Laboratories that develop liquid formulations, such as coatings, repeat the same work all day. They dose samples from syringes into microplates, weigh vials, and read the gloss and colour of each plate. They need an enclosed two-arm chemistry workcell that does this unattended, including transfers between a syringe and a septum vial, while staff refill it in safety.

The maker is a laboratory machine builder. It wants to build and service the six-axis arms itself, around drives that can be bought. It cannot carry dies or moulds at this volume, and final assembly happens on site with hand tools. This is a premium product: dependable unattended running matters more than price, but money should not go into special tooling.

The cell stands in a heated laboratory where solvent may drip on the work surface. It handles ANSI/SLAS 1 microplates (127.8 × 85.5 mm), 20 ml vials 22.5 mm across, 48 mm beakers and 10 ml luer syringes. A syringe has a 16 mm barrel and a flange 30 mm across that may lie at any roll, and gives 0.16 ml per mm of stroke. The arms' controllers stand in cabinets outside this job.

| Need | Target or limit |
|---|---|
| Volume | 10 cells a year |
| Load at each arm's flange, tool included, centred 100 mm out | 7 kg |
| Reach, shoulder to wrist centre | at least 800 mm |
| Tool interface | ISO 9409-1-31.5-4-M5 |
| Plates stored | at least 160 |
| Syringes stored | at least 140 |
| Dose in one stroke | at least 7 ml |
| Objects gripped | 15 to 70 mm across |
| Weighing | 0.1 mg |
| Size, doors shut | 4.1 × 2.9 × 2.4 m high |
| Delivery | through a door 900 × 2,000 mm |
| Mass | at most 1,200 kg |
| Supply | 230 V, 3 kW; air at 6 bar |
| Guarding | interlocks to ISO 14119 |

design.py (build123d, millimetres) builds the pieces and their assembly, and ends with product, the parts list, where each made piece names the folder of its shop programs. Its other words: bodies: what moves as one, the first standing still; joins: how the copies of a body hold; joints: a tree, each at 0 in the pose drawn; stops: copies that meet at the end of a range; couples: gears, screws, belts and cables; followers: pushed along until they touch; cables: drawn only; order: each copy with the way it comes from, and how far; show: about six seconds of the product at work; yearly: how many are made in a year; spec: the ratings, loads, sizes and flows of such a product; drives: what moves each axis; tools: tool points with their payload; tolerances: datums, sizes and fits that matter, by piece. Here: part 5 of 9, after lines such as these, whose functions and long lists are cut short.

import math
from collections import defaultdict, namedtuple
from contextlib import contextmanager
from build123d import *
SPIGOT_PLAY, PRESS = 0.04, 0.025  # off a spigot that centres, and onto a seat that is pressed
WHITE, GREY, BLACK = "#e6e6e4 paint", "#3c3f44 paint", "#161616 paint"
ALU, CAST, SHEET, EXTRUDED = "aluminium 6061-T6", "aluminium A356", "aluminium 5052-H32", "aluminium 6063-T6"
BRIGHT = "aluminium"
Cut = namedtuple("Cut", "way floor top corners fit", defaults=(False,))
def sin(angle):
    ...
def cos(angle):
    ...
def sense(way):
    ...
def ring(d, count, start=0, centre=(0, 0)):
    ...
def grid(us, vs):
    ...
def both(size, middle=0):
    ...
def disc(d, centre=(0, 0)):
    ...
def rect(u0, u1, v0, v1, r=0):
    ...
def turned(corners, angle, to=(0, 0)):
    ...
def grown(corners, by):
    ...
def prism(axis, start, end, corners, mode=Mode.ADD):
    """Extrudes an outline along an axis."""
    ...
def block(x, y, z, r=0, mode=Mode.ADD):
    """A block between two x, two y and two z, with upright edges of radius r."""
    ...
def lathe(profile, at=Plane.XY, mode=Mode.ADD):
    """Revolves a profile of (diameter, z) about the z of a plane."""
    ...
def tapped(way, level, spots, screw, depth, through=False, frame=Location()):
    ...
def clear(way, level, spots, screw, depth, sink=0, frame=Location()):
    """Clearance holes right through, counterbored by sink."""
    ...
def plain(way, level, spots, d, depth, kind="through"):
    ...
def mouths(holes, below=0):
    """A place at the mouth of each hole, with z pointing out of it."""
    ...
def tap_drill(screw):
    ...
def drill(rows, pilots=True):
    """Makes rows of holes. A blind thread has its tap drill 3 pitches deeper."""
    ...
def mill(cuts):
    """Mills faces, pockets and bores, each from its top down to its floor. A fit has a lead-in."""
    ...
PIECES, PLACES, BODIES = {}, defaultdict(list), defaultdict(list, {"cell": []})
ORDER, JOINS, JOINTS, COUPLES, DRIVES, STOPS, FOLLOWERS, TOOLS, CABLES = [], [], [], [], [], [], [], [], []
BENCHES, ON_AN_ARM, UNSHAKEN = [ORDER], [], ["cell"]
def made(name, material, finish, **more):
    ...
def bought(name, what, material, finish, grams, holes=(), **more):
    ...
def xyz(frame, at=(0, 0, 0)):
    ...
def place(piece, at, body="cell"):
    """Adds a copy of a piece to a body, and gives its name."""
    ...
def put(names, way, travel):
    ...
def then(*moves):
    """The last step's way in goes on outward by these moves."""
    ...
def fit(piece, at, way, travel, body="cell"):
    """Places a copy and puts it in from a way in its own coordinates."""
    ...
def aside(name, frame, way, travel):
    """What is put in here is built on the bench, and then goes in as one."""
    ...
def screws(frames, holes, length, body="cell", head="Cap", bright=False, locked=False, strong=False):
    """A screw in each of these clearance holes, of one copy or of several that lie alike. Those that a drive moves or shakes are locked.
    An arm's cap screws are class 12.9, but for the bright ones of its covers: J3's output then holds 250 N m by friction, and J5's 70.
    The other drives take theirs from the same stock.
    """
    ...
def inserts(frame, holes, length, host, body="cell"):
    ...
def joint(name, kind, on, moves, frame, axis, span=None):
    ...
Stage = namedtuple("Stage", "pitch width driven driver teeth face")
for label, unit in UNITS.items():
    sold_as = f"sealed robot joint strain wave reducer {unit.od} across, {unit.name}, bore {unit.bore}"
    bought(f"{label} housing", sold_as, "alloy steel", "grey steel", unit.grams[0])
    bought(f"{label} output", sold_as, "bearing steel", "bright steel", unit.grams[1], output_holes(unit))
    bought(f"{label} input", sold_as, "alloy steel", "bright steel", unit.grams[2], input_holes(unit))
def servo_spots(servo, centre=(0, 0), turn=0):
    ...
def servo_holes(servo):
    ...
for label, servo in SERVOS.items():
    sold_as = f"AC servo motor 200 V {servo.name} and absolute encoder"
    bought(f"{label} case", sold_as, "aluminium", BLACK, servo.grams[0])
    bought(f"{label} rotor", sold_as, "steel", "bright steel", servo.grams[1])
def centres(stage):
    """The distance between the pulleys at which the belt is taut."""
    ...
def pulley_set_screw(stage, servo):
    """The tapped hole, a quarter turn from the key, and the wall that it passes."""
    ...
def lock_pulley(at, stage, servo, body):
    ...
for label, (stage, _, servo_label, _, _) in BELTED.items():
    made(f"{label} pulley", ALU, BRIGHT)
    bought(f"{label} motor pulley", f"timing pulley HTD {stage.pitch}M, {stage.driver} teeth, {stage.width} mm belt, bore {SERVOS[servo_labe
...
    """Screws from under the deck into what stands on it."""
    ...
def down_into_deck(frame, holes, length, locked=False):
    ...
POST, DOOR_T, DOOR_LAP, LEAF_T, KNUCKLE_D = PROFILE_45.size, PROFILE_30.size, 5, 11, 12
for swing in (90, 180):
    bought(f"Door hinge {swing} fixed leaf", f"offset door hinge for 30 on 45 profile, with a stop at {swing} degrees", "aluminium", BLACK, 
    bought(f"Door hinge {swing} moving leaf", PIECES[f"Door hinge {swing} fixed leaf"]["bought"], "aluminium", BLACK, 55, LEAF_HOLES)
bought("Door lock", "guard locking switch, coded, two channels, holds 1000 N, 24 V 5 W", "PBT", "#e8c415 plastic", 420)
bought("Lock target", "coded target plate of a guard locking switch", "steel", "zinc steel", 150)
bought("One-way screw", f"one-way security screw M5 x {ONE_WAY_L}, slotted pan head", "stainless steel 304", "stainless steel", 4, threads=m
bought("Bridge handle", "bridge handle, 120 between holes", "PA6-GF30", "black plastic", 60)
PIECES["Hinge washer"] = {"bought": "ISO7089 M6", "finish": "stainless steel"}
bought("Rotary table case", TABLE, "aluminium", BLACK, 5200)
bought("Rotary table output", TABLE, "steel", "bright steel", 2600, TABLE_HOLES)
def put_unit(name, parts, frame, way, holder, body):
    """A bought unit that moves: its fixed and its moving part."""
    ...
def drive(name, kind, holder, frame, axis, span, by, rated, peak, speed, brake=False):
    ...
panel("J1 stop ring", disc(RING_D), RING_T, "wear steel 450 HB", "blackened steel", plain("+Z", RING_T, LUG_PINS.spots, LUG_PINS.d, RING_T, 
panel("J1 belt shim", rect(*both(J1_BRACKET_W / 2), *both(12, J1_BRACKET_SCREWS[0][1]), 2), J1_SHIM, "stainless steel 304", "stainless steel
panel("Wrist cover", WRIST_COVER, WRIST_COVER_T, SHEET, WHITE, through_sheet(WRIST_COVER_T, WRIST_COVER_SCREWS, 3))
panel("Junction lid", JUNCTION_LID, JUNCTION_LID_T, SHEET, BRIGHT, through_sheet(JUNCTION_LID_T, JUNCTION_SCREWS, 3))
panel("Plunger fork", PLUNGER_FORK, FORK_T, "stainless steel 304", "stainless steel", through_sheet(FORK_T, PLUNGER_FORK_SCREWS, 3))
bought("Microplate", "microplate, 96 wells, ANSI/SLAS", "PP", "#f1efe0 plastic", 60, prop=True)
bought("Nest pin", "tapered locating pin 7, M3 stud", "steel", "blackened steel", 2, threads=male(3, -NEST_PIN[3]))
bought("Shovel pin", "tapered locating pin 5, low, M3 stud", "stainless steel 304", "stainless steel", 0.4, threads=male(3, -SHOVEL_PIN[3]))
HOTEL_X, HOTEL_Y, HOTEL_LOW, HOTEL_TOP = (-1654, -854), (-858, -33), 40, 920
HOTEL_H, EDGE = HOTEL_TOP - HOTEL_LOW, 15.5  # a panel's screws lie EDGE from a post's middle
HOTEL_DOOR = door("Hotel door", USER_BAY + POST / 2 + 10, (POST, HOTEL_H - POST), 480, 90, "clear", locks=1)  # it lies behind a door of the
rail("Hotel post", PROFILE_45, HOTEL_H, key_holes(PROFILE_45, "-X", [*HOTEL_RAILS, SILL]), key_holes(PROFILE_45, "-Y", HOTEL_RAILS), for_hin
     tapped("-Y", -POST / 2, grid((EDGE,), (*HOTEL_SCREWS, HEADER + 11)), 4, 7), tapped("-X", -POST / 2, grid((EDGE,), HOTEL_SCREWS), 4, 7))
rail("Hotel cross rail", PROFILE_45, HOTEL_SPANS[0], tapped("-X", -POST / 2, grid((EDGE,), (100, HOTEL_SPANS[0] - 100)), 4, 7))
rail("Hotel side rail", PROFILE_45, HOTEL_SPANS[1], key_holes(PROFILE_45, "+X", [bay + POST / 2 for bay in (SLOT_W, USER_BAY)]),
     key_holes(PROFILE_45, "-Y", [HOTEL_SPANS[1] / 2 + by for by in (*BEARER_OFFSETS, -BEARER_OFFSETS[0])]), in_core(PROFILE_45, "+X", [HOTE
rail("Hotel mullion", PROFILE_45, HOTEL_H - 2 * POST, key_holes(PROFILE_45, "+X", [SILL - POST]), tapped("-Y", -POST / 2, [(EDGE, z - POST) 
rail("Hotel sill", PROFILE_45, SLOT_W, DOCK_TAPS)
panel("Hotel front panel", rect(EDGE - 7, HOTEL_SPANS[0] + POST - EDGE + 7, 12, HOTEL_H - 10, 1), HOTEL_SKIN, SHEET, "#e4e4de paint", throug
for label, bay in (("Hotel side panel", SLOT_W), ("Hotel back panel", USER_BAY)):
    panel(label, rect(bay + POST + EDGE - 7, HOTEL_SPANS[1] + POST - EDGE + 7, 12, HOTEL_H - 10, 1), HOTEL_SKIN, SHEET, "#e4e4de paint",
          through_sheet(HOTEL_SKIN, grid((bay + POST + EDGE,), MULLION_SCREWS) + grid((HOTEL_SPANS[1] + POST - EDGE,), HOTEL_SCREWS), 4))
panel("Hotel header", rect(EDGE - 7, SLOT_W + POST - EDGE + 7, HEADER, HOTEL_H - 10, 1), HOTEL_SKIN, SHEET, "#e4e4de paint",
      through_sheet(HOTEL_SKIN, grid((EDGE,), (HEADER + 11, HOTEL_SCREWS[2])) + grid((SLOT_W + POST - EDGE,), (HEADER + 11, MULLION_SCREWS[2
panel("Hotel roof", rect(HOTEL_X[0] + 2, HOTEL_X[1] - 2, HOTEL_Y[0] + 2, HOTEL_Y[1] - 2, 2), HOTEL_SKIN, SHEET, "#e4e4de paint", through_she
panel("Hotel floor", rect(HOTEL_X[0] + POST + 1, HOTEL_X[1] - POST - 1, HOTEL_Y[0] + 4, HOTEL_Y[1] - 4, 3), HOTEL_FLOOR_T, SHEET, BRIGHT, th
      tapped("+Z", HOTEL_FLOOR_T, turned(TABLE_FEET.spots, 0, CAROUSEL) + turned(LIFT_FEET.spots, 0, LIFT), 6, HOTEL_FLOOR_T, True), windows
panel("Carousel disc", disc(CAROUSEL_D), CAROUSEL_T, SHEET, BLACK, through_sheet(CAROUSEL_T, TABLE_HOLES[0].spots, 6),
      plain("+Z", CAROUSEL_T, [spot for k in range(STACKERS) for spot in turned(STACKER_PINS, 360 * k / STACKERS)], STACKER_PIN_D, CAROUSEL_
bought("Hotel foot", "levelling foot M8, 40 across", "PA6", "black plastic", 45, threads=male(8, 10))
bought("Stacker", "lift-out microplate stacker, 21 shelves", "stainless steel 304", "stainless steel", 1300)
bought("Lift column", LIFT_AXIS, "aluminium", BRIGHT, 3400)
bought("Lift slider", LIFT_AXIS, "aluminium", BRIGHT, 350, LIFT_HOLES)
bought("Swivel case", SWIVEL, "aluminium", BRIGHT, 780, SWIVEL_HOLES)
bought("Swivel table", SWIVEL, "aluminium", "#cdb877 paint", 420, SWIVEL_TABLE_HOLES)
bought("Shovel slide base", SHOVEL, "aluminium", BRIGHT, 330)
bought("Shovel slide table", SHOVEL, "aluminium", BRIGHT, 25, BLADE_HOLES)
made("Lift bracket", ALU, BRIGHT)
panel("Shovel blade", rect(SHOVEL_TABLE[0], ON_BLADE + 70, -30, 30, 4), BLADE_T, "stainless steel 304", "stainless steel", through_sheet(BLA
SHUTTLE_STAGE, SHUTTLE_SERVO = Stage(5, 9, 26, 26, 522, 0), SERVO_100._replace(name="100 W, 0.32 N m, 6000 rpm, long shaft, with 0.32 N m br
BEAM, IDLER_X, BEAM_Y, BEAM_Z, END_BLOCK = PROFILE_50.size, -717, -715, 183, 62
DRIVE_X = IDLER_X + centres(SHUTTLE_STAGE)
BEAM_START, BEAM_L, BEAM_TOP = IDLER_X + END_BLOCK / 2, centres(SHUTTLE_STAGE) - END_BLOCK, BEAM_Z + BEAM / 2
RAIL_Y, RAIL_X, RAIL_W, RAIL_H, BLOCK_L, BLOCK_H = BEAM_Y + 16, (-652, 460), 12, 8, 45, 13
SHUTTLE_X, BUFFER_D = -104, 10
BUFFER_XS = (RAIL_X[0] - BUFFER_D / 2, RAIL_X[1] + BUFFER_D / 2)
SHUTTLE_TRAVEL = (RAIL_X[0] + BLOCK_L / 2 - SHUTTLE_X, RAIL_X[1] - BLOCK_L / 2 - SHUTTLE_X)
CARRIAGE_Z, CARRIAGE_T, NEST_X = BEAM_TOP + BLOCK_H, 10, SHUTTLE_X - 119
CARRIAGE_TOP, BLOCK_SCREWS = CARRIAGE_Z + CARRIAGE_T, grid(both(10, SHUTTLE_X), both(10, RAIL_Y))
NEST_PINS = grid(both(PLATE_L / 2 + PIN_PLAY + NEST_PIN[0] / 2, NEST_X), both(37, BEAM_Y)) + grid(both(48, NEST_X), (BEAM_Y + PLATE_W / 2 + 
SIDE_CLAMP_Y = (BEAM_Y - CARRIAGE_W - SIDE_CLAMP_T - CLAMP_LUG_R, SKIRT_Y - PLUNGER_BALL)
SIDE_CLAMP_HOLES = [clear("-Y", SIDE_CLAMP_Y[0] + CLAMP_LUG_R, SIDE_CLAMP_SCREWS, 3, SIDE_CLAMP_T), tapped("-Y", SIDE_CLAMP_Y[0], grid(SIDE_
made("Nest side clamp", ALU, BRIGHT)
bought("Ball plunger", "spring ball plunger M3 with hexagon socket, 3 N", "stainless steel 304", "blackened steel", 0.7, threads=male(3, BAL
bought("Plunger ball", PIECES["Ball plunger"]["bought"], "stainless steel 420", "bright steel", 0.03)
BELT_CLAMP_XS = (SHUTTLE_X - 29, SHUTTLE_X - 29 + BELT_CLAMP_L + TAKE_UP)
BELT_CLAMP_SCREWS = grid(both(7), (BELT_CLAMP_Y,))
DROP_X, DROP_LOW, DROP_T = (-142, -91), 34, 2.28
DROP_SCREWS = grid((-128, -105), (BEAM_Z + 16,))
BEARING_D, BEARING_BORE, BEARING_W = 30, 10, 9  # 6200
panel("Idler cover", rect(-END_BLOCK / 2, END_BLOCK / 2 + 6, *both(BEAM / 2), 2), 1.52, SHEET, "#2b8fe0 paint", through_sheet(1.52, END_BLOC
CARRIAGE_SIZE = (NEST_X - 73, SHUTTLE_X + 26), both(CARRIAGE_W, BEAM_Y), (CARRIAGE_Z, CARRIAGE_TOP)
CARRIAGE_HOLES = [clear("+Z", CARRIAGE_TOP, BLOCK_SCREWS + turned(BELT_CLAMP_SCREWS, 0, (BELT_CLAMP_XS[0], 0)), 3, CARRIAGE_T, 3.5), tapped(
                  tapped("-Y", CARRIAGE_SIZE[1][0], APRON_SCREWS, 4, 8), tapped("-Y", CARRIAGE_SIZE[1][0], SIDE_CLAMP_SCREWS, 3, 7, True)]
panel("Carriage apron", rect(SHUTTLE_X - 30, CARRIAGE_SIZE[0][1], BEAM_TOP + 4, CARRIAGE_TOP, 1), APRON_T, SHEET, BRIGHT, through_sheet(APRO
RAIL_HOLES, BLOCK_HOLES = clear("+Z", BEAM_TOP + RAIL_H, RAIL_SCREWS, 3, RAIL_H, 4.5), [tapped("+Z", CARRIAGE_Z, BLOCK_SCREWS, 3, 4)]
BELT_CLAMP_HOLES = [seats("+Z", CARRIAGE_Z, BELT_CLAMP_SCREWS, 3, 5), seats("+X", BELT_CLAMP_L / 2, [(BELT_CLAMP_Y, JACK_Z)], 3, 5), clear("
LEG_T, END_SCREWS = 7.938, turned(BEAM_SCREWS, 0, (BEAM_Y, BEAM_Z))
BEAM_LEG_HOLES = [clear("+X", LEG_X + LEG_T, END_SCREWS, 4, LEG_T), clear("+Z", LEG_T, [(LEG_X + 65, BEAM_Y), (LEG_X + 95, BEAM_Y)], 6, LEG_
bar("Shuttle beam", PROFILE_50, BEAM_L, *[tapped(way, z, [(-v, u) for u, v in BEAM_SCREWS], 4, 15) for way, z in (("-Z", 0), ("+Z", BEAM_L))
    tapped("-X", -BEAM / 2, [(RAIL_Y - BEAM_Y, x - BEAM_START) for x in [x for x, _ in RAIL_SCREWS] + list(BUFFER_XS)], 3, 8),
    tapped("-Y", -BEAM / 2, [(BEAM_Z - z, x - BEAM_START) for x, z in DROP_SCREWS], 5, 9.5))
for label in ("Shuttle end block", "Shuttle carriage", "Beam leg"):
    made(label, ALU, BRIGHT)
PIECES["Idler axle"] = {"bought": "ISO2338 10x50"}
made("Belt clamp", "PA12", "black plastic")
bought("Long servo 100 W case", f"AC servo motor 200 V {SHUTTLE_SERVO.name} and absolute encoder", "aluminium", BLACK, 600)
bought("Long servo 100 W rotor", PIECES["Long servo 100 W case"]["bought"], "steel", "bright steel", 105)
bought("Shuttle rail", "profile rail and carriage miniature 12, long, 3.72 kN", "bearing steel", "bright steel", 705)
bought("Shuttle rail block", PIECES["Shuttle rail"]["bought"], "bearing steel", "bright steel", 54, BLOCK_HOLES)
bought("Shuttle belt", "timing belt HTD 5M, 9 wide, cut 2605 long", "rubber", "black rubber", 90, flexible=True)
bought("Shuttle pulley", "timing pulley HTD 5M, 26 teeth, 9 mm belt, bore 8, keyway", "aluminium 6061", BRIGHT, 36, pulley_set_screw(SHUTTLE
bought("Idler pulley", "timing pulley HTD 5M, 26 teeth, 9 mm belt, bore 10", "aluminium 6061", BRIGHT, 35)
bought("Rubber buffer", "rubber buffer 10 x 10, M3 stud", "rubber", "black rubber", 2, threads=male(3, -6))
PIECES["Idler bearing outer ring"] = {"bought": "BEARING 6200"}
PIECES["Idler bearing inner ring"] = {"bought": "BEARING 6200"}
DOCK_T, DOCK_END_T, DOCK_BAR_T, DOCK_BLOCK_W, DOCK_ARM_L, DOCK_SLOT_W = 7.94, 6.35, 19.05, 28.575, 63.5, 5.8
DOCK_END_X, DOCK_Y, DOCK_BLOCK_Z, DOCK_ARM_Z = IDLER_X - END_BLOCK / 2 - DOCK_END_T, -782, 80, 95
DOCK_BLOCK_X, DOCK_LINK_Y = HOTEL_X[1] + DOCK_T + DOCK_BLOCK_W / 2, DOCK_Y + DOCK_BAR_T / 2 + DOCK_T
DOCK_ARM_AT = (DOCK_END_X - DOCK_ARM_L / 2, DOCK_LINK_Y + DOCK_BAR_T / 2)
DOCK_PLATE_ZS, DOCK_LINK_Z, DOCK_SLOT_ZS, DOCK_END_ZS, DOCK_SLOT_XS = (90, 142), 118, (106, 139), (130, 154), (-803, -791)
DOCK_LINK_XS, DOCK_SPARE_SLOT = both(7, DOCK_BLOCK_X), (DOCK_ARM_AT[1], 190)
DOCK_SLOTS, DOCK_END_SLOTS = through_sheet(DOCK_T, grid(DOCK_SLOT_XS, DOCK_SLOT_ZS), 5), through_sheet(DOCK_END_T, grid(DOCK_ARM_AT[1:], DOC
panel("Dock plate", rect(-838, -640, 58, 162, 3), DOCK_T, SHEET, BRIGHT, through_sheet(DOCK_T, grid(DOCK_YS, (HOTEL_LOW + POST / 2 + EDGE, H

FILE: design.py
bar("Dock block", flat_bar(DOCK_BLOCK_W, DOCK_BAR_T), 74, clear("+X", DOCK_BLOCK_W / 2, [(0, z - DOCK_BLOCK_Z) for z in DOCK_PLATE_ZS], 5, DOCK_BLOCK_W),
    clear("-Y", -DOCK_BAR_T / 2, [(x - DOCK_BLOCK_X, DOCK_LINK_Z - DOCK_BLOCK_Z) for x in DOCK_LINK_XS], 5, DOCK_BAR_T), material=ALU)
panel("Dock link", rect(-844, -775, DOCK_ARM_Z, 150, 2), DOCK_T, SHEET, BRIGHT, tapped("+Z", DOCK_T, grid(DOCK_LINK_XS, (DOCK_LINK_Z,)), 5, DOCK_T, True),
      windows=[[(DOCK_SLOT_XS[0] - 4, z, DOCK_SLOT_W / 2), (DOCK_SLOT_XS[1] + 4, z, DOCK_SLOT_W / 2)] for z in DOCK_SLOT_ZS])
bar("Dock arm", flat_bar(DOCK_ARM_L, DOCK_BAR_T), 68, tapped("-Y", -DOCK_BAR_T / 2, [(x - DOCK_ARM_AT[0], z - DOCK_ARM_Z) for x, z in DOCK_SLOTS.spots], 5, 12),
    tapped("+X", DOCK_ARM_L / 2, [(0, z - DOCK_ARM_Z) for z in DOCK_END_ZS], 5, 12), material=ALU)
panel("Dock end plate", rect(-816, BEAM_Y + BEAM / 2, 121, BEAM_TOP + 1.5, 5), DOCK_END_T, SHEET, BRIGHT, clear("-Z", 0, END_SCREWS, 4, DOCK_END_T),
      windows=[[(y - 4, z, DOCK_SLOT_W / 2), (y + 4, z, DOCK_SLOT_W / 2)] for y, z in (*DOCK_END_SLOTS.spots, DOCK_SPARE_SLOT)])


def build_dock():
    plate, upright, link = DECK * on("X", HOTEL_X[1]), DECK * Pos(DOCK_BLOCK_X, DOCK_Y, DOCK_BLOCK_Z), DECK * on("Y", DOCK_LINK_Y)
    fit("Dock plate", plate, "+Z", 20)
    screws(plate, PANELS["Dock plate"].holes[0], 16, head="Button")
    fit("Dock block", upright, "+X", 20)
    screws(upright, BARS["Dock block"].holes[0], 35)
    fit("Dock link", link, "+X", 40)
    screws(upright, BARS["Dock block"].holes[1], 25)
    fit("Dock arm", DECK * Pos(*DOCK_ARM_AT, DOCK_ARM_Z), "+X", 50)
    screws(link, DOCK_SLOTS, 16)


# The small reader stands upright beside its bracket, in front of the beam, and looks up; z = 0 is its window.
SMALL_READER, DROP_READER = (26, 38, 52), Pos(DROP_X[0] - 14, BEAM_Y - BEAM / 2 - 10, 128)
SMALL_READER_HOLES = [tapped("-Y", 10, grid((21,), (-16, -40)), 4, 5, True)]
DROP_PATH = [(BEAM_Y - BEAM / 2 - DROP_T / 2, BEAM_TOP - 1), (BEAM_Y - BEAM / 2 - DROP_T / 2, DROP_LOW), (BEAM_Y + 30, DROP_LOW)]
DROP_HOLES = [clear("-Y", BEAM_Y - BEAM / 2 - DROP_T, DROP_SCREWS, 5, DROP_T), clear("-Y", BEAM_Y - BEAM / 2 - DROP_T, [xyz(DROP_READER * at)[::2] for at in mouths(SMALL_READER_HOLES[0])], 4, DROP_T)]
bought("Small code reader", "miniature bar code scanner with mounting lug, 24 V 2 W", "aluminium", "#2b8fe0 paint", 110, SMALL_READER_HOLES)
made("Reader drop bracket", SHEET, BLACK)


def make_small_code_reader():
    w, d, h = SMALL_READER
    with BuildPart() as reader:
        block(both(w / 2), both(d / 2), (-h, 0), 3)
        block((w / 2 - 3, 27), (10, 15), (-48, -8))  # lug
        block(both(7), both(7), (-1.5, 0), 1, Mode.SUBTRACT)  # window
        block(both(0.3), both(0.4, -d / 2), (-h, 0), mode=Mode.SUBTRACT)  # seam
        prism("Z", -h, -h - 10, disc(13))  # M12 socket
        drill(SMALL_READER_HOLES, pilots=False)
    return reader.part


def make_reader_drop_bracket():
    with BuildPart() as bracket:
        strip("X", *DROP_X, DROP_PATH, DROP_T)
        drill(DROP_HOLES)
    return bracket.part


def build_shuttle():
    idler, driven = DECK * Pos(IDLER_X, BEAM_Y, BEAM_Z), DECK * Pos(DRIVE_X, BEAM_Y, BEAM_Z)
    flange, dock = driven * on("Y", BEAM / 2) * Rot(0, 0, -45), DECK * on("X", DOCK_END_X)
    with aside("shuttle", DECK, "+Z", 560):
        fit("Shuttle beam", DECK * Pos(BEAM_START, BEAM_Y, BEAM_Z) * ALONG_X, "+Z", 30)
        with aside("idler", idler, "-X", 30):
            end = fit("Shuttle end block", idler, "+Z", 30)
            wheel = fit("Idler pulley", idler * on("Y", 0), "+Y", 60, "shuttle idler")
            axle = fit("Idler axle", idler * on("Y", BEAM / 2), "+Z", 60, "shuttle idler")
            JOINS.append([wheel, axle, "press"])
            for turn in (0, 180):
                seat = idler * Rot(0, 0, turn) * on("Y", BEARING_W - BEAM / 2)
                rings = put_unit("Idler bearing", ("outer ring", "inner ring"), seat, "+Z", "cell", "shuttle idler")
                JOINS.extend([[rings[0], end, "press"], [rings[1], axle, "press"]])
        fit("Dock end plate", dock, "-Z", 30)
        screws(dock, PANELS["Dock end plate"].holes[0], 80)
        with aside("shuttle drive", driven, "+X", 30):
            fit("Shuttle end block", driven, "+Z", 30)
            pulley = fit("Shuttle pulley", driven * on("Y", 0), "+Y", 60, "shuttle rotor")
            motor = put_servo("Long servo 100 W", flange, driven * on("Y", BEAM / 2), ("cell", "shuttle rotor"))
            screws(flange, servo_holes(SHUTTLE_SERVO), 12, locked=True)
            lock_pulley(driven * on("Y", 0), SHUTTLE_STAGE, SHUTTLE_SERVO, "shuttle rotor")
        fit("Beam leg", DECK, "+X", 30)
        screws(DECK, BEAM_LEG_HOLES[0], 80)
        clamps = [DECK * Pos(x, 0, 0) for x in BELT_CLAMP_XS]
        with aside("belt clamps", DECK, "+Z", 30):
            clamp = fit("Belt clamp", clamps[0], "+Z", 30, "shuttle")
            for holes in BELT_CLAMP_HOLES[:2]:
                inserts(clamps[0], holes, 4, clamp, "shuttle")
            inserts(clamps[1], BELT_CLAMP_HOLES[0], 4, fit("Belt clamp", clamps[1], "+Z", 30, "shuttle"), "shuttle")
            screws(clamps[1], BELT_CLAMP_HOLES[2], 45, "shuttle")
        belt = place("Shuttle belt", idler * on("Y", 0))
        BENCHES[-1].append({"put": [belt], "in_place": "threaded"})
        fit("Idler cover", idler * Pos(0, 0, BEAM / 2), "+Z", 10)
        screws(idler * Pos(0, 0, BEAM / 2), PANELS["Idler cover"].holes[0], 6, head="Button", locked=True)
        guide = [place("Shuttle rail", DECK), place("Shuttle rail block", DECK, "shuttle")]
        put(guide, [0, 0, 1], 30)
        screws(DECK, RAIL_HOLES, 10, strong=True)
        buffers = [fit("Rubber buffer", DECK * Pos(x, RAIL_Y, BEAM_TOP), "+Z", 20) for x in BUFFER_XS]
        fit("Shuttle carriage", DECK, "+Z", 30, "shuttle")
        screws(DECK, CARRIAGE_HOLES[0], 10, "shuttle")
        screws(clamps[1], CARRIAGE_HOLES[0]._replace(spots=BELT_CLAMP_SCREWS), 10, "shuttle")
        put([place("Nest pin", DECK * Pos(*spot, CARRIAGE_TOP), "shuttle") for spot in NEST_PINS], [0, 0, 1], 10)
        fit("Nest side clamp", DECK, "-Y", 20, "shuttle")
        screws(DECK, SIDE_CLAMP_HOLES[0], 12, "shuttle")
        for spot in SIDE_CLAMP_HOLES[1].spots:
            put([place(piece, DECK * on("Y", SIDE_CLAMP_Y[1], spot), "shuttle") for piece in ("Ball plunger", "Plunger ball")], [0, -1, 0], 25)
        apron = DECK * on("Y", CARRIAGE_SIZE[1][0])
        fit("Carriage apron", apron, "+Z", 10, "shuttle")
        screws(apron, PANELS["Carriage apron"].holes[0], 8, "shuttle", "Button")
        with aside("drop reader", DECK, "-Y", 60):
            fit("Reader drop bracket", DECK, "-Y", 30)
            fit("Small code reader", DECK * DROP_READER, "+Y", 30)
            screws(DECK, DROP_HOLES[1], 8, head="Button")
        screws(DECK, DROP_HOLES[0], 10, head="Button")
    then((30, 0, 0), (0, 0, 600))
    screws(dock, DOCK_END_SLOTS, 16)
    down_into_deck(DECK, BEAM_LEG_HOLES[1], 20, locked=True)
    plate = fit("Microplate", DECK * Pos(NEST_X, BEAM_Y, CARRIAGE_TOP), "+Z", 20, "shuttle")
    JOINS.append([plate, "Shuttle carriage-1", "rests"])
    drive("shuttle", "slide", "cell", DECK * Pos(SHUTTLE_X, RAIL_Y, BEAM_TOP + 5), "+X", SHUTTLE_TRAVEL, motor, 15, 45, 800, True)
    joint("shuttle rotor", "hinge", "cell", "shuttle rotor", driven, "+Y")
    joint("shuttle idler", "hinge", "cell", "shuttle idler", idler, "+Y")
    STOPS.extend({"joint": "shuttle", "at": at, "between": [guide[1], buffer]} for at, buffer in zip(SHUTTLE_TRAVEL, buffers))
    COUPLES.append({"follows": "shuttle rotor", "drive": "shuttle", "ratio": 360 / (SHUTTLE_STAGE.driver * SHUTTLE_STAGE.pitch), "between": [pulley, clamp], "belt": belt})
    COUPLES.append({"follows": "shuttle idler", "drive": "shuttle rotor", "between": [wheel, pulley], "belt": belt})


# Reader portal: an upright frame on a foot frame, behind a guard. An air slide on the back of each upright lowers a gloss reader to 0.6 over the plate.
PORTAL_X, PORTAL_Y, PORTAL_W, PORTAL_H, PORTAL_FOOT_L, SMALL = 46, -860, 100, 298, 160, PROFILE_20.size
PORTAL_SPAN, PORTAL_POST_XS, PORTAL_CAP_L, GUSSET, FOOT_BRACKET = PORTAL_W - 2 * SMALL, both(PORTAL_W / 2 - SMALL / 2), 12, 17, 18
PORTAL = DECK * Pos(PORTAL_X, PORTAL_Y, 0)
PORTAL_GUARD_W, PORTAL_GUARD_Z, PORTAL_GUARD_RETURN, GUARD_T, GUARD_SCREW_ZS = 156, (29, PORTAL_H), 70, 5, (38, PORTAL_H - SMALL / 2)
READER_W, READER_L, READER_H, READER_Z, READER_STROKE, READER_SOCKET = 48, 150, 73, 256, 10, (12, 42)
# A slide's sizes run from the back of its upright, and z from the deck.
AIR_SLIDE_W, AIR_SLIDE_D, AIR_SLIDE_Z, AIR_TABLE_Z, AIR_SLIDE_SCREW_ZS = 14, 38, (76, 166), (98, 166), (106, 134)
READER_ARM_W, READER_ARM_T, READER_ARM_Z, READER_SCREW_ZS, AIR_TABLE_SCREW_ZS = 19.05, 7.938, (100, 298), (10, 34), (112, 148)
AIR_TABLE_FACE = BEAM_Y - READER_L / 2 - READER_ARM_T - PORTAL_Y - SMALL / 2
AIR_SLIDES = {side: PORTAL * Pos(x, SMALL / 2, 0) for side, x in zip(("left", "right"), PORTAL_POST_XS)}
READERS = {side: DECK * Pos(PORTAL_X + x, BEAM_Y, READER_Z) * Rot(0, 0, turn) for side, x, turn in zip(AIR_SLIDES, PORTAL_POST_XS, (0, 180))}  # their sockets face each other
READER_HOLES = [tapped(way, sense(way) * READER_L / 2, grid((0,), READER_SCREW_ZS), 4, 9) for way in ("-Y", "+Y")]
AIR_SLIDE_PORTS = {side: tapped(way, sense(way) * AIR_SLIDE_W, grid((18,), (92, 148)), 5, 5) for side, way in zip(AIR_SLIDES, ("+X", "-X"))}  # the outer pair is sealed as sold
AIR_SLIDE_HOLES = [tapped("-Y", 0, grid((0,), AIR_SLIDE_SCREW_ZS), 3, 8), *AIR_SLIDE_PORTS.values()]
AIR_TABLE_HOLES = [tapped("+Y", AIR_TABLE_FACE, grid((0,), AIR_TABLE_SCREW_ZS), 4, 10)]
FOOT_BRACKET_HOLES = clear("+Z", 3, [(0, -11)], 4, 3)
bar("Portal upright", PROFILE_20, PORTAL_H - SMALL, in_ends(PROFILE_20, PORTAL_H - SMALL)[1], key_holes(PROFILE_20, "-X", [SMALL / 2]), key_holes(PROFILE_20, "-Y", [SMALL / 2]), crossing(PROFILE_20, "-Y", AIR_SLIDE_SCREW_ZS))
bar("Portal top rail", PROFILE_20, PORTAL_W, key_holes(PROFILE_20, "-X", [PORTAL_W / 2 + x for x in PORTAL_POST_XS]))
rail("Portal cross rail", PROFILE_20, PORTAL_SPAN, crossing(PROFILE_20, "-X", both(7, PORTAL_SPAN / 2)))
bar("Portal side rail", PROFILE_20, PORTAL_FOOT_L, in_ends(PROFILE_20, 0)[0], key_holes(PROFILE_20, "-X", [PORTAL_FOOT_L - SMALL / 2]))
bar("Reader arm", flat_bar(READER_ARM_W, READER_ARM_T), READER_ARM_Z[1] - READER_ARM_Z[0], clear("+Y", READER_ARM_T / 2, [(0, z - READER_ARM_Z[0]) for z in AIR_TABLE_SCREW_ZS], 4, READER_ARM_T),
    clear("-Y", -READER_ARM_T / 2, [(0, READER_Z + z - READER_ARM_Z[0]) for z in READER_SCREW_ZS], 4, READER_ARM_T), material=ALU)
panel("Portal guard", rect(*both(PORTAL_GUARD_W / 2), *PORTAL_GUARD_Z), GUARD_T, "acrylic", "green clear", through_sheet(GUARD_T, grid(PORTAL_POST_XS, GUARD_SCREW_ZS), 4))
panel("Portal guard return", rect(0, PORTAL_GUARD_RETURN, *PORTAL_GUARD_Z), GUARD_T, "acrylic", "green clear")
bought("Portal gusset", "corner bracket for 20 profile, keyed into its slots", "PA6-GF30", "#4b5054 plastic", 5)
bought("Portal foot bracket", "floor bracket for 20 profile, keyed into its slot", "zinc", "zinc steel", 12)
bought("Portal rail cap", "deep end cap with ribbed peg for 20 profile", "PA6", "white plastic", 3)
bought("Gloss reader", "60 degree gloss meter with display, 24 V 4 W", "aluminium", "#2b8fe0 paint", 400, READER_HOLES)
AIR_SLIDE = f"double-acting pneumatic cylinder with a slide table on a ball guide, bore 12, stroke {READER_STROKE}, 6 bar, with two reed switches"
bought("Air slide body", AIR_SLIDE, "aluminium", BRIGHT, 210, AIR_SLIDE_HOLES)
bought("Air slide table", AIR_SLIDE, "stainless steel", "bright steel", 130, AIR_TABLE_HOLES)


def make_gloss_reader():
    """It stands on z = 0, with its measuring port underneath. Its back is arched."""
    half = READER_L / 2
    with BuildPart() as reader:
        prism("X", *both(READER_W / 2), [(-half, 0, 0), (half, 0, 0), (half - 18, READER_H - 21, 18), (0, READER_H - 430, 430), (18 - half, READER_H - 21, 18)])
        fillet(reader.edges().filter_by(lambda e: abs(e.center().X) > READER_W / 2 - 0.01 and e.center().Z > 1), 10)
        block(both(13), (16 - half, 10), (READER_H - 5, READER_H), 4, Mode.SUBTRACT)  # display and keys
        block(both(8), both(20), (0, 3), 7, Mode.SUBTRACT)  # port
        for y in both(half):  # seam of its two shells
            block(both(0.3), both(0.5, y), (0, READER_H), mode=Mode.SUBTRACT)
        prism("X", READER_W / 2, READER_W / 2 + 8, disc(13, READER_SOCKET))  # M12 socket
        drill(READER_HOLES, pilots=False)
    return reader.part


def air_slide_guide(z, play=0):
    """The table's T, or with play the way in which it runs."""
    mode = Mode.SUBTRACT if play else Mode.ADD
    block(both(8 + play), (AIR_SLIDE_D - 9 - play, AIR_SLIDE_D - 4 + play), z, mode=mode)
    block(both(5 + play), (AIR_SLIDE_D - 4, AIR_SLIDE_D + 0.3), z, mode=mode)


def make_air_slide_body():
    with BuildPart() as body:
        block(both(AIR_SLIDE_W), (0, AIR_SLIDE_D), AIR_SLIDE_Z, 2)
        block(both(AIR_SLIDE_W + 3), (6, 12), (108, 132), 1)  # reed switches
        air_slide_guide((AIR_TABLE_Z[0] - READER_STROKE - 0.05, AIR_TABLE_Z[1] - 5.95), 0.05)
        drill(AIR_SLIDE_HOLES, pilots=False)
    return body.part


def make_air_slide_table():
    with BuildPart() as table:
        block(both(AIR_SLIDE_W), (AIR_SLIDE_D + 0.3, AIR_TABLE_FACE), AIR_TABLE_Z, 1)
        air_slide_guide((AIR_TABLE_Z[0], AIR_TABLE_Z[1] - 6))
        drill(AIR_TABLE_HOLES, pilots=False)
    return table.part


def make_portal_rail_cap():
    with BuildPart() as cap:
        block(both(SMALL / 2 - 1), both(SMALL / 2), (-PORTAL_CAP_L, 0), 1.5)
        prism("Z", 0, 6, disc(tap_drill(PROFILE_20.thread) + PEG_GRIP))
    return cap.part


def make_portal_foot_bracket():
    """Its back lies on y = 0, against the rail."""
    with BuildPart() as bracket:
        prism("X", *both(FOOT_BRACKET / 2), [(0, 0, 0), (0, FOOT_BRACKET, 0), (-3, FOOT_BRACKET, 0), (-FOOT_BRACKET, 3, 0), (-FOOT_BRACKET, 0, 0)])
        block(both(FOOT_BRACKET / 2 - 2.5), (-FOOT_BRACKET, -3), (3, FOOT_BRACKET), mode=Mode.SUBTRACT)
        for half, depth in ((2.8, (0, 1.72)), (4.3, (1.72, 3.6))):  # T key
            block(both(5), depth, both(half, SMALL / 2))
        drill([FOOT_BRACKET_HOLES])
    return bracket.part

def make_portal_gusset():
    with BuildPart() as gusset:
        prism("Y", -9, 9, disc(2 * GUSSET))
        block((0, GUSSET), both(9), (0, GUSSET), mode=Mode.INTERSECT)
        for side in both(1):  # ribs stand between these flutes
            for k in (-1, 0, 1):
                prism("Y", side * 8, side * 9, turned(rect(7 + 1.5 * abs(k), 14.5, *both(0.9, 3.4 * k), 0.5), 45), Mode.SUBTRACT)
        for half, depth in ((2.88, (-1.72, 0)), (4.3, (-3.6, -1.72))):  # T keys
            block((6, 15), both(half), depth)
            block(depth, both(half), (6, 15))
    return gusset.part


def build_portal():
    sills = [PORTAL * Pos(-PORTAL_SPAN / 2, y, SMALL / 2) * ALONG_X for y in (0, PORTAL_FOOT_L)]
    bracket, top, guard = PORTAL * Pos(0, PORTAL_FOOT_L - SMALL / 2, 0), PORTAL * Pos(-PORTAL_W / 2, 0, PORTAL_H - SMALL / 2) * ALONG_X, PORTAL * on("Y", -SMALL / 2)
    corners = [PORTAL * Rot(0, 0, turn) * Pos(-PORTAL_SPAN / 2, 0, SMALL) for turn in (0, 180)]
    with aside("portal", DECK, "+Z", 2):
        butt("Portal cross rail", sills[1], "-X", 30)
        fit("Portal foot bracket", bracket, "+X", PORTAL_SPAN)
        for x in PORTAL_POST_XS:
            butt("Portal side rail", PORTAL * Pos(x, SMALL / 2, SMALL / 2) * ALONG_Y, "-Z", 2 * SMALL, ["-Z"])
        butt("Portal cross rail", sills[0], "-X", 30)
        for at in corners:
            fit("Portal gusset", at, "-X", 20)
        for x, (side, slide) in zip(PORTAL_POST_XS, AIR_SLIDES.items()):
            post, arm, body = PORTAL * Pos(x, 0, 0), slide * Pos(0, AIR_TABLE_FACE + READER_ARM_T / 2, READER_ARM_Z[0]), f"{side} reader"
            with aside(f"{side} portal post", DECK, "+Z", 60):
                butt("Portal upright", post, "+X", 30, ["+Z"])
                fit("Slot nut 20", guard * Pos(x, GUARD_SCREW_ZS[0]) * Rot(0, 0, 90), "-X", GUARD_SCREW_ZS[0] + 10)
                unit = put_unit("Air slide", ("body", "table"), slide, "+Y", "cell", body)
                screws(post, BARS["Portal upright"].holes[3], 20)
                for at in mouths(AIR_SLIDE_PORTS[side]):
                    fit("Push-in fitting", slide * at, "+Z", 10)
                with aside(body, DECK, "+Y", 30):
                    fit("Reader arm", arm, "+Y", 30, body)
                    fit("Gloss reader", READERS[side], "+Z", 30, body)
                    screws(arm, BARS["Reader arm"].holes[1], 16, body, strong=True)
                screws(arm, BARS["Reader arm"].holes[0], 16, body, strong=True)
            drive(body, "slide", "cell", slide * Pos(0, AIR_SLIDE_D, AIR_TABLE_Z[0]), "+Z", (-READER_STROKE, 0), unit, 45, 50, 100)
        for at in corners:
            fit("Portal gusset", at * Pos(0, 0, PORTAL_H - 2 * SMALL) * FLIP, "-Z", 20)
        head = fit("Portal top rail", top, "+Z", PORTAL_W + 10)
        for x in PORTAL_POST_XS:
            fit("Slot nut 20", guard * Pos(x, GUARD_SCREW_ZS[1]), (x, 0, 0), 20)
        for at in (top, top * Pos(0, 0, PORTAL_W) * FLIP):
            JOINS.append([fit("Portal rail cap", at, "-Z", 10), head, "press"])
    then((0, -200, 0), (0, 0, 400))
    down_into_deck(sills[0], BARS["Portal cross rail"].holes[2], 25)
    down_into_deck(bracket, FOOT_BRACKET_HOLES, 12, locked=True)
    then((0, 0, 25), (0, 130, 0), (0, 0, 600))
    with aside("portal guard", DECK, "-Y", PORTAL_GUARD_RETURN + 10):
        front = fit("Portal guard", guard, "+Z", 20)
        for x in (-PORTAL_GUARD_W / 2, PORTAL_GUARD_W / 2 - GUARD_T):
            JOINS.append([fit("Portal guard return", PORTAL * on("X", x, (-SMALL / 2, 0)), "+X", 20), front, "glue"])
    screws(guard, PANELS["Portal guard"].holes[0], 10, head="Button")


# Weigh cell in its draught shield, and the stand beside it that holds a vial and a beaker.
SHIELD_X, SHIELD_Y, SHIELD_H, PANE = (-780, -515), (-575, -390), 226, 5
WEIGH_AT, WEIGH_SIZE, PAN_Z = (-645, -482), (196, 120, 74), 172
SHIELD_W, SHIELD_D = SHIELD_X[1] - SHIELD_X[0], SHIELD_Y[1] - SHIELD_Y[0]
panel("Shield front", rect(0, SHIELD_W, 0, SHIELD_H - PANE), PANE, "acrylic", "green clear")
panel("Shield side", rect(PANE, SHIELD_D - PANE, 0, SHIELD_H - PANE), PANE, "acrylic", "green clear", windows=[rect(70, 115, 30, 75, 8)])
panel("Shield top", rect(0, SHIELD_W, 0, SHIELD_D), PANE, "acrylic", "green clear", windows=[disc(90, (WEIGH_AT[0] - SHIELD_X[0], WEIGH_AT[1] - SHIELD_Y[0]))])
bought("Weigh cell", "weigh cell 220 g, 0.1 mg, 24 V, with feet and pan", "stainless steel 304", "stainless steel", 3200)
STAND_X, STAND_Y, STAND_H, STAND_BAR_T, VIAL_X, FORK_X = -455, -338, 206, 12.7, -566, -335
# The stand is two posts and two head rails of 45 profile side by side, with one cap and one foot bracket. The cup's arm lies on the left rail, and the beaker's fork on the right.
STAND_BAR, STAND_HEAD_L, STAND_CAP_T, STAND_FOOT, FORK_PLATE_T, STAND_SEAM = PROFILE_45.size, 108, 4, (64, 84), 9.53, 0.25
STAND_XS, STAND_FRONT, STAND_POST_H = both(STAND_BAR / 2), -41, STAND_H - STAND_BAR
STAND_POST_Y, STAND_SCREW_YS, VIAL_SCREWS = STAND_FRONT + STAND_HEAD_L - STAND_BAR / 2, both(22), ring(44, 2, 90, (VIAL_X - STAND_X, 0))
STAND_FOOT_HOLES = clear("+Z", STAND_FOOT[1], grid(both(28), (-40,)), 6, STAND_FOOT[1], STAND_FOOT[1] - 9)
rail("Vial stand", PROFILE_45, STAND_POST_H)
bar("Vial stand head", PROFILE_45, STAND_HEAD_L, key_holes(PROFILE_45, "-Y", [STAND_POST_Y - STAND_FRONT]), in_core(PROFILE_45, "-Y", [y - STAND_FRONT for y in STAND_SCREW_YS]))
bought("Vial stand cap", "end cap with ribbed pegs for 45 x 90 profile", "PA6-GF30", "black plastic", 16)
bought("Vial stand bracket", "floor bracket 90 with cover for 45 profile, keyed into its slots", "PA6-GF30", "black plastic", 150)
FORK_AT, FORK_SEAT, SENSOR_NOSE = FORK_X - STAND_X, 48, 28  # the sensor's nose reaches up through the arm to the cup's plastic floor
panel("Vial arm", [(VIAL_X - STAND_X, 0, 36), (-STAND_SEAM - 4, -37, 4), (-STAND_SEAM - 4, 37, 4)], STAND_BAR_T, SHEET, BRIGHT,
      through_sheet(STAND_BAR_T, grid(STAND_XS[:1], STAND_SCREW_YS), 6), through_sheet(STAND_BAR_T, VIAL_SCREWS, 4), windows=[disc(SENSOR_NOSE + 5, (VIAL_X - STAND_X, 0))])
FORK_SIDE = [(STAND_SEAM + 2, 39, 2), (58, 35, 6), (78, 58, -22), (FORK_AT - 4, 8, 38), (FORK_AT + 38, 28, 4)]
panel("Beaker fork", [*[(u, -v, r) for u, v, r in FORK_SIDE], (FORK_AT + 8, 0, -FORK_SEAT / 2), *FORK_SIDE[::-1]], FORK_PLATE_T, SHEET, BRIGHT, through_sheet(FORK_PLATE_T, grid(STAND_XS[1:], STAND_SCREW_YS), 6),
      windows=[[(58, 0, 4), (80, 0, 4)]])
VIAL_CUP_PROFILE, VIAL_CUP_CUTS = [(0, 0), (66, 0), (66, 15), (64, 16), (0, 16)], [Cut("+Z", 5, 16, disc(23), True)]  # for a 20 ml vial, 22.5 across
VIAL_CUP_HOLES, VIAL_SENSOR_HOLES = [clear("+Z", 16, ring(44, 2, 90), 4, 16, 5)], [tapped("+Z", 0, ring(44, 2, 90), 4, 13)]
made("Vial cup", "acetal (POM)", "black plastic")
bought("Vial sensor", "capacitive level sensor for flush mounting, range 15, 24 V, flange 60", "PBT", "black plastic", 160, VIAL_SENSOR_HOLES)


def make_weigh_cell():
    w, d, h = WEIGH_SIZE
    with BuildPart() as cell:
        block(both(w / 2), both(d / 2), (22, 22 + h), 3)
        block(both(w / 2 + 24), both(d / 2), (18, 22), 6)
        for spot in grid(both(w / 2 + 13), both(d / 2 - 14)):
            lathe([(0, 0), (24, 0), (24, 3), (8, 15), (8, 27), (0, 27)], Plane.XY.move(Pos(*spot)))
        lathe([(0, 22 + h), (20, 22 + h), (20, PAN_Z), (140, PAN_Z), (140, PAN_Z + 14), (0, PAN_Z + 14)])
        prism("X", w / 2, w / 2 + 12, disc(14, (0, 52)))  # socket
    return cell.part


def make_vial_stand_cap():
    with BuildPart() as cap:
        block(both(STAND_BAR), both(STAND_BAR / 2), (-STAND_CAP_T, 0), 2)
        for x in STAND_XS:
            prism("Z", 0, 8, disc(tap_drill(PROFILE_45.thread) + PEG_GRIP, (x, 0)))
    return cap.part


def make_vial_stand_bracket():
    """Its back lies on y = 0, against the posts."""
    depth, height = STAND_FOOT
    with BuildPart() as bracket:
        prism("X", *both(STAND_BAR - 2), [(0, 0, 0), (0, height, 0), (-8, height, 0), (30, 0, depth + 27), (-depth, 6, 0), (-depth, 0, 0)])
        for x in STAND_XS:  # T keys
            block(both(4.95, x), (0, 3.62), (40, 70))
            block(both(8, x), (3.62, 7), (40, 70))
        drill([STAND_FOOT_HOLES])
    return bracket.part


def make_vial_cup():
    with BuildPart() as cup:
        lathe(VIAL_CUP_PROFILE)
        mill(VIAL_CUP_CUTS)
        drill(VIAL_CUP_HOLES)
    return cup.part


def make_vial_sensor():
    with BuildPart() as sensor:
        lathe([(0, -50), (40, -50), (44, -46), (44, -24), (60, -22), (60, 0), (SENSOR_NOSE, 0), (SENSOR_NOSE, STAND_BAR_T - 0.3), (0, STAND_BAR_T - 0.3)])
        drill(VIAL_SENSOR_HOLES, pilots=False)
    return sensor.part


def build_weighing():
    JOINS.append([fit("Weigh cell", DECK * Pos(*WEIGH_AT), "+Z", 30), "Left deck-1", "rests"])
    corner = DECK * Pos(SHIELD_X[0], SHIELD_Y[0], 0)
    with aside("shield", DECK, "+Z", 240):
        fronts = [fit("Shield front", corner * on("Y", PANE), "+Z", 20)]
        sides = [fit("Shield side", corner * on("X", x), "+Y", 30) for x in (0, SHIELD_W - PANE)]
        fronts.append(fit("Shield front", corner * on("Y", SHIELD_D), "-Z", 20))
        top = fit("Shield top", corner * Pos(0, 0, SHIELD_H - PANE), "+Z", 20)
    JOINS.extend([a, b, "glue"] for a, b in grid(fronts, sides) + grid([top], fronts + sides))
    JOINS.extend([pane, "Left deck-1", "rests"] for pane in fronts + sides[:1])
    stand = DECK * Pos(STAND_X, STAND_Y, 0)
    foot, top = stand * Pos(0, STAND_POST_Y - STAND_BAR / 2, 0), stand * Pos(0, 0, STAND_H)
    cup, head = DECK * Pos(VIAL_X, STAND_Y, STAND_H + STAND_BAR_T), top * Pos(0, STAND_FRONT, -STAND_BAR / 2) * ALONG_Y
    with aside("vial stand", DECK, "+Z", 240):
        for x in STAND_XS:
            butt("Vial stand", stand * Pos(x, STAND_POST_Y, 0), (x, 0, 0), 30, ["+Z"])
        fit("Vial stand bracket", foot, "-Z", STAND_FOOT[1] + 10)
        rails = [fit("Vial stand head", head * Pos(x, 0, 0), "-Z", 2 * STAND_BAR) for x in STAND_XS]
        cap = fit("Vial stand cap", head, "-Z", 20)
        JOINS.extend([cap, bar, "press"] for bar in rails)
    up_through_deck(turned(grid(STAND_XS, (STAND_POST_Y,)), 0, (STAND_X, STAND_Y)), 8, 30)
    down_into_deck(foot, STAND_FOOT_HOLES, 20, locked=True)
    with aside("vial arm", DECK, "+Z", 80):
        fit("Vial arm", top, "+Z", 30)
        fit("Vial sensor", cup * Pos(0, 0, -STAND_BAR_T), "-Z", 30)
        fit("Vial cup", cup, "+Z", 30)
        screws(cup, VIAL_CUP_HOLES[0], 35, strong=True)
    screws(top, PANELS["Vial arm"].holes[0], 40, head="Button")
    fit("Beaker fork", top, "+Z", 30)
    screws(top, PANELS["Beaker fork"].holes[0], 40, head="Button")


# Syringe station: the head holds the barrel, and a slide on two rods moves the plunger while an arm holds a septum vial on the tip. y is measured from its middle.
STATION_Y, BED_Z, BED_T, BED_X, BED_NOSE, COLUMN_XS = -330, 356, 25.4, (-200, 153), 35, (-25, 20)
BED_TOP, SCREW_AT, RODS, ROD_D = BED_Z + BED_T, (10, 410), grid((-19,), (395, 425)), 8
STATION_STAGE, LEAD = Stage(3, 6, 25, 25, 75, 0), 2
SLIDE_PLATE_SCREWS, HOSE_BRACKET_SCREWS, HOSE_BRACKET_T, HOSE_CLIP = grid((-8, 14), (405,)), grid((BED_X[1] + 6,), (322, 346)), 6.35, (101, 300)
STATION_MOTOR_AT = (SCREW_AT[0], SCREW_AT[1] - centres(STATION_STAGE))
TAIL_X, DRIVE_PLATE_X, SLIDE_X, STATION_BELT_X = (-121, -107), (BED_X[1], BED_X[1] + 12), (-20, 25), BED_X[1] + 21
STATION_TOP, STATION_W, NUT_D, NUT_FLANGE, BUSH_D, BUSH_FLANGE, BUSH_GRIP = 438, 30, 18, 6, 12, 2, 0.04  # bushes s7 in H7
# The screw's thrust goes into a flanged support with two angular contact bearings, in the drive plate; its other end floats in a bush
SUPPORT_D, SUPPORT_SQUARE, SUPPORT_X, LOCK_NUT_X = 28, 35, DRIVE_PLATE_X[0] - 9, (DRIVE_PLATE_X[1] - 4, DRIVE_PLATE_X[1] + 2.5)
SUPPORT_HOLES = clear("-X", SUPPORT_X, ring(35, 4, 45, SCREW_AT), 3, DRIVE_PLATE_X[0] - SUPPORT_X, 3.5)
STATION_TRAVEL = (TAIL_X[1] - SLIDE_X[0], SUPPORT_X - SLIDE_X[1] - NUT_FLANGE)
NUT_SCREWS, TAIL_SCREWS, HEAD_SCREWS = ring(26, 2, 90, SCREW_AT), grid((sum(TAIL_X) / 2,), (-4, 24)), grid((-175, -150), (0,))
DRIVE_PLATE_SCREWS, CLAMP_JAW_SCREWS = grid(both(22), (BED_Z + BED_T / 2,)), grid((-10, 15), (-6,))
TAIL_SIZE, DRIVE_PLATE_SIZE = (TAIL_X, both(STATION_W), (BED_TOP, STATION_TOP)), (DRIVE_PLATE_X, (-STATION_W, STATION_W + 4), (310, STATION_TOP))
SLIDE_SIZE, HEAD_SIZE = (SLIDE_X, both(STATION_W), (BED_TOP + 3, STATION_TOP - 2)), ((-210, -138), both(STATION_W), (BED_TOP, 455))
TAIL_HOLES = [plain("+X", TAIL_X[1], RODS, ROD_D + 0.03, 9, "reamed"), plain("+X", TAIL_X[1], [SCREW_AT], BUSH_D, 14, "reamed through"), tapped("-Z", BED_TOP, TAIL_SCREWS, 4, 9),
              tapped("-Y", -STATION_W, [(TAIL_X[1] - 4.5, z) for _, z in RODS], 4, 8, True)]
DRIVE_PLATE_CUTS = [Cut("-X", DRIVE_PLATE_X[1] + 1, DRIVE_PLATE_X[0], disc(SHUTTLE_SERVO.pilot + 0.1, STATION_MOTOR_AT)), Cut("-X", DRIVE_PLATE_X[1] + 1, DRIVE_PLATE_X[0], disc(SUPPORT_D, SCREW_AT), True)]
DRIVE_PLATE_HOLES = [plain("-X", DRIVE_PLATE_X[0], RODS, ROD_D + 0.03, 7, "reamed"), tapped("-X", DRIVE_PLATE_X[0], SUPPORT_HOLES.spots, 3, 12, True),
                     tapped("-X", DRIVE_PLATE_X[0], servo_spots(SHUTTLE_SERVO, STATION_MOTOR_AT, -90), 4, 12, True), clear("+X", DRIVE_PLATE_X[1], DRIVE_PLATE_SCREWS, 5, 12, 5.2),
                     tapped("-Y", -STATION_W, [(DRIVE_PLATE_X[0] + 3.5, z) for _, z in RODS], 4, 8, True), tapped("-Y", -STATION_W, HOSE_BRACKET_SCREWS, 4, 8)]
SLIDE_CUTS = [Cut("+X", SLIDE_X[0] - 1, SLIDE_X[1], disc(NUT_D + 0.1, SCREW_AT)), Cut("-Y", 3 - STATION_W, -STATION_W, rect(-13, 19, 411, 423, 4))]
SLIDE_HOLES = [plain("+X", SLIDE_X[1], RODS, BUSH_D, 45, "reamed through"), tapped("+X", SLIDE_X[1], NUT_SCREWS, 3, 8), tapped("+Z", STATION_TOP - 2, CLAMP_JAW_SCREWS, 4, 9),
               tapped("-Y", -STATION_W, SLIDE_PLATE_SCREWS, 3, 6), plain("-Y", -STATION_W, [(12, 414)], 5, STATION_W + 5)]  # the last takes grease to the nut
NUT_HOLES, CLAMP_JAW_HOLES = clear("+X", SLIDE_X[1] + NUT_FLANGE, NUT_SCREWS, 3, NUT_FLANGE, 3.2), clear("+Z", STATION_TOP + 20, CLAMP_JAW_SCREWS, 4, 22, 5)
# The barrel lies in the head's channel, and the V jaws of a clamp that is let into the head close round it
SYRINGE_Z, BARREL_CLAMP_X, BARREL_CLAMP_W, BARREL_CLAMP_Z, BARREL_V, BARREL_OPEN, BARREL_STROKE = 452, -180, 24, (424, 443), 7, 9.3, 6  # the jaws grip a barrel of 16 after 5
BARREL_CLAMP_PLAN = rect(*both(23, BARREL_CLAMP_X), *both(BARREL_CLAMP_W), 4)
BARREL_CLAMP_HOLES = clear("+Z", BARREL_CLAMP_Z[1], grid((BARREL_CLAMP_X - 14, BARREL_CLAMP_X + 4), (0,)), 5, BARREL_CLAMP_Z[1] - BARREL_CLAMP_Z[0], 7)
HEAD_CUTS = [Cut("+Z", BARREL_CLAMP_Z[0], 455, grown(BARREL_CLAMP_PLAN, 0.3)), Cut("+Z", SYRINGE_Z - 8.5, 455, rect(-225, -125, -8.5, 8.5)),
             *[Cut(way, sense(way) * (STATION_W - depth), sense(way) * STATION_W, rect(-225, -125, *z)) for way in ("-Y", "+Y") for depth, z in ((3, (428, 437)), (4, (446, 470)))]]
HEAD_SLOT = Cut("+Z", SYRINGE_Z - FLANGE_ROOM, 455, rect(-148, -144.5, *both(STATION_W + 1)))  # it holds the flange both ways, at any roll
HEAD_R, HEAD_PORT, PORT_D, PORT_RING = 5, (-164, 414), 4, (5, 1.5, 1.15)  # air rises through the pocket's floor and an O-ring (bore, cord, depth of its seat) into the clamp
HEAD_HOLES = [tapped("-Z", BED_TOP, HEAD_SCREWS, 5, 12), tapped("-Y", -STATION_W, [HEAD_PORT], 5, 7), plain("-Y", -STATION_W, [HEAD_PORT], 4.2, STATION_W + 3, "blind"),
              plain("+Z", BARREL_CLAMP_Z[0], [(HEAD_PORT[0], 0)], PORT_D, BARREL_CLAMP_Z[0] - HEAD_PORT[1], "blind"), tapped("+Z", BARREL_CLAMP_Z[0], BARREL_CLAMP_HOLES.spots, 5, 10)]
bar("Station bed", flat_bar(BED_T, 69.85), BED_X[1] - BED_X[0], clear("-X", -BED_T / 2, [(0, x - BED_X[0]) for x in COLUMN_XS], 8, BED_T, 9),
    clear("+X", BED_T / 2, [(y, x - BED_X[0]) for x, y in TAIL_SCREWS], 4, BED_T, 8), clear("+X", BED_T / 2, [(y, x - BED_X[0]) for x, y in HEAD_SCREWS], 5, BED_T, 6), tapped("+Z", BED_X[1] - BED_X[0], [(0, y) for y, _ in DRIVE_PLATE_SCREWS], 5, 12),
    material=ALU, finish=BLACK)
rail("Station column", PROFILE_45, BED_Z, tapped("-Y", -POST / 2, [(EDGE, 285)], 5, 9))
ROD_L, HEAD_ELBOW = 275, on("Y", -STATION_W, HEAD_PORT)
bought("Station rod", f"precision shaft {ROD_D} h6 x {ROD_L}, hardened and ground", "bearing steel", "bright steel", 108)
panel("Station apron", rect(COLUMN_XS[0] - 22, COLUMN_XS[1] + 22, 215, 331, 1), 3.04, SHEET, BLACK, through_sheet(3.04, [(x + EDGE, 285) for x in COLUMN_XS], 5))
panel("Slide plate", rect(SLIDE_X[0] + 4, SLIDE_X[1] - 2, BED_TOP + 2, 410, 1), 1.52, SHEET, GREY, through_sheet(1.52, SLIDE_PLATE_SCREWS, 3))
panel("Hose bracket", [(HOSE_CLIP[0] - 8, 278, 4), (HOSE_CLIP[0] + 8, 278, 4), (HOSE_CLIP[0] + 20, 306, -8), (DRIVE_PLATE_X[1] - 3, 317, 3), (DRIVE_PLATE_X[1] - 3, BED_Z - 4, 3), (HOSE_CLIP[0] - 8, BED_Z - 5, 4)], HOSE_BRACKET_T, SHEET, BRIGHT,
      through_sheet(HOSE_BRACKET_T, HOSE_BRACKET_SCREWS, 4), tapped("+Z", HOSE_BRACKET_T, grid(HOSE_CLIP[:1], both(18, HOSE_CLIP[1])), 5, HOSE_BRACKET_T, True))
for label in ("Station tail block", "Station drive plate", "Station slide", "Syringe head"):
    made(label, ALU, BRIGHT)
bought("Ball screw", "ball screw and nut 10 x 2, 2.4 kN", "bearing steel", "bright steel", 170,
       threads=[{"male": True, "d": 8, "pitch": 1, "from": [0, 0, LOCK_NUT_X[0] - 2], "to": [0, 0, LOCK_NUT_X[1] + 1]}])
SUPPORT = "ball screw support unit 8, flanged, two angular contact bearings with lock nut, 1.6 kN"
bought("Screw support housing", SUPPORT, "steel C45", "blackened steel", 90)
bought("Screw support sleeve", SUPPORT, "bearing steel", "bright steel", 20, threads=[{"male": False, "d": 8, "pitch": 1, "from": [0, 0, LOCK_NUT_X[1]], "to": [0, 0, LOCK_NUT_X[0]]}])

bought("Ball nut", PIECES["Ball screw"]["bought"], "bearing steel", "bright steel", 55)
# Beyond its thread the screw steps down, so that the lock nut passes over the pulley's seat.
SCREW_END, SCREW_END_X = SHUTTLE_SERVO._replace(shaft=6, key=2), LOCK_NUT_X[1] + 1
bought("Parallel key", "key 2 x 2 x 8, square ends", "steel C45", "bright steel", 0.25)
bought("Screw pulley", f"timing pulley HTD 3M, {STATION_STAGE.driven} teeth, {STATION_STAGE.width} mm belt, bore {SCREW_END.shaft}, keyway", "aluminium 6061", BRIGHT, 9, pulley_set_screw(STATION_STAGE, SCREW_END)[:1])
bought("Rod bush", "sintered bronze bush 8 x 12 x 45", "sintered bronze", "bronze", 18)
bought("Screw bush", "flanged sintered bronze bush 8 x 12 x 12", "sintered bronze", "bronze", 7)
bought("Station belt", "timing belt HTD 3M, 6 wide, endless, 225 long", "rubber", "black rubber", 4, flexible=True)
CLAMP = "pneumatic parallel gripper with a spring-return cylinder for each grooved jaw, 6 bar, 40 N"
bought("Plunger clamp", CLAMP, "aluminium", BRIGHT, 80)
bought("Plunger clamp left jaw", CLAMP, "aluminium", BRIGHT, 18)
bought("Plunger clamp right jaw", CLAMP, "aluminium", BRIGHT, 18)
CLAMP_OPEN, CLAMP_STROKE, CLAMP_GROOVE = 9, 4, (-48, -45.4)  # at the slide's stop the groove lies 10 behind the flange, where an empty syringe has its thumb plate
BARREL_CLAMP = "pneumatic parallel gripper with a spring-return cylinder for each V jaw, ported in its base, 6 bar, 40 N"
bought("Barrel clamp", BARREL_CLAMP, "aluminium", BRIGHT, 95)
bought("Barrel clamp jaw", BARREL_CLAMP, "aluminium", BRIGHT, 18)
bought("Port O-ring", f"O-ring {PORT_RING[0]} x {PORT_RING[1]}, NBR 70", "rubber NBR", "black rubber", 0.05)


def make_station_bed():
    """Along z, with its underside toward +x. Its nose is sawn on a slant."""
    with BuildPart() as bed:
        add(make_bar(BARS["Station bed"]))
        split(bisect_by=Plane((-BED_T / 2, 0, 0), z_dir=(-sin(BED_NOSE), 0, cos(BED_NOSE))))
    return bed.part


def make_station_tail_block():
    with BuildPart() as tail:
        block(*TAIL_SIZE)
        drill(TAIL_HOLES)
    return tail.part


def make_station_drive_plate():
    with BuildPart() as plate:
        block(*DRIVE_PLATE_SIZE)
        mill(DRIVE_PLATE_CUTS)
        drill(DRIVE_PLATE_HOLES)
    return plate.part


def make_station_slide():
    with BuildPart() as slide:
        block(*SLIDE_SIZE)
        mill(SLIDE_CUTS)
        drill(SLIDE_HOLES)
    return slide.part


def make_syringe_head():
    with BuildPart() as head:
        prism("Y", *HEAD_SIZE[1], rect(*HEAD_SIZE[0], *HEAD_SIZE[2], HEAD_R))
        mill([*HEAD_CUTS, HEAD_SLOT])
        drill(HEAD_HOLES)
    return head.part


def make_station_rod():
    with BuildPart() as rod:
        lathe([(0, 0), (ROD_D - 1, 0), (ROD_D, 0.5), (ROD_D, ROD_L - 0.5), (ROD_D - 1, ROD_L), (0, ROD_L)])
    return rod.part


def make_ball_screw():
    """Along z, which is the station's x."""
    ends = TAIL_X[1] + BUSH_FLANGE + 0.5, SUPPORT_X + 1
    with BuildPart() as screw:
        prism("Z", *ends, disc(10))
        prism("Z", TAIL_X[0] + 2, SCREW_END_X, disc(8))
        prism("Z", SCREW_END_X, STATION_BELT_X + 6, disc(SCREW_END.shaft))
        add(make_parallel_key(), mode=Mode.SUBTRACT)
    return screw.part


def make_screw_support_housing():
    with BuildPart() as housing:
        prism("X", SUPPORT_X, DRIVE_PLATE_X[0], rect(*both(SUPPORT_SQUARE / 2, SCREW_AT[0]), *both(SUPPORT_SQUARE / 2, SCREW_AT[1]), 3))
        prism("X", DRIVE_PLATE_X[0], LOCK_NUT_X[0] - 0.1, disc(SUPPORT_D - SPIGOT_PLAY, SCREW_AT))
        prism("X", SUPPORT_X, LOCK_NUT_X[0], disc(12.1, SCREW_AT), Mode.SUBTRACT)
        prism("X", SUPPORT_X + 2.95, LOCK_NUT_X[0] - 1.95, disc(16.1, SCREW_AT), Mode.SUBTRACT)
        drill([SUPPORT_HOLES])
    return housing.part


def make_screw_support_sleeve():
    """Spacer, inner rings and lock nut."""
    start, (nut, end) = SUPPORT_X + 1, LOCK_NUT_X
    with BuildPart() as sleeve:
        lathe([(8, start), (12, start), (12, start + 2), (16, start + 2), (16, nut - 2), (12, nut - 2), (12, nut), (15, nut), (15, end), (8, end)])
    return sleeve.part


def make_parallel_key():
    with BuildPart() as key:
        block(both(SCREW_END.key / 2, SCREW_END.shaft / 2 - 0.2), both(SCREW_END.key / 2), both(4, STATION_BELT_X))
    return key.part
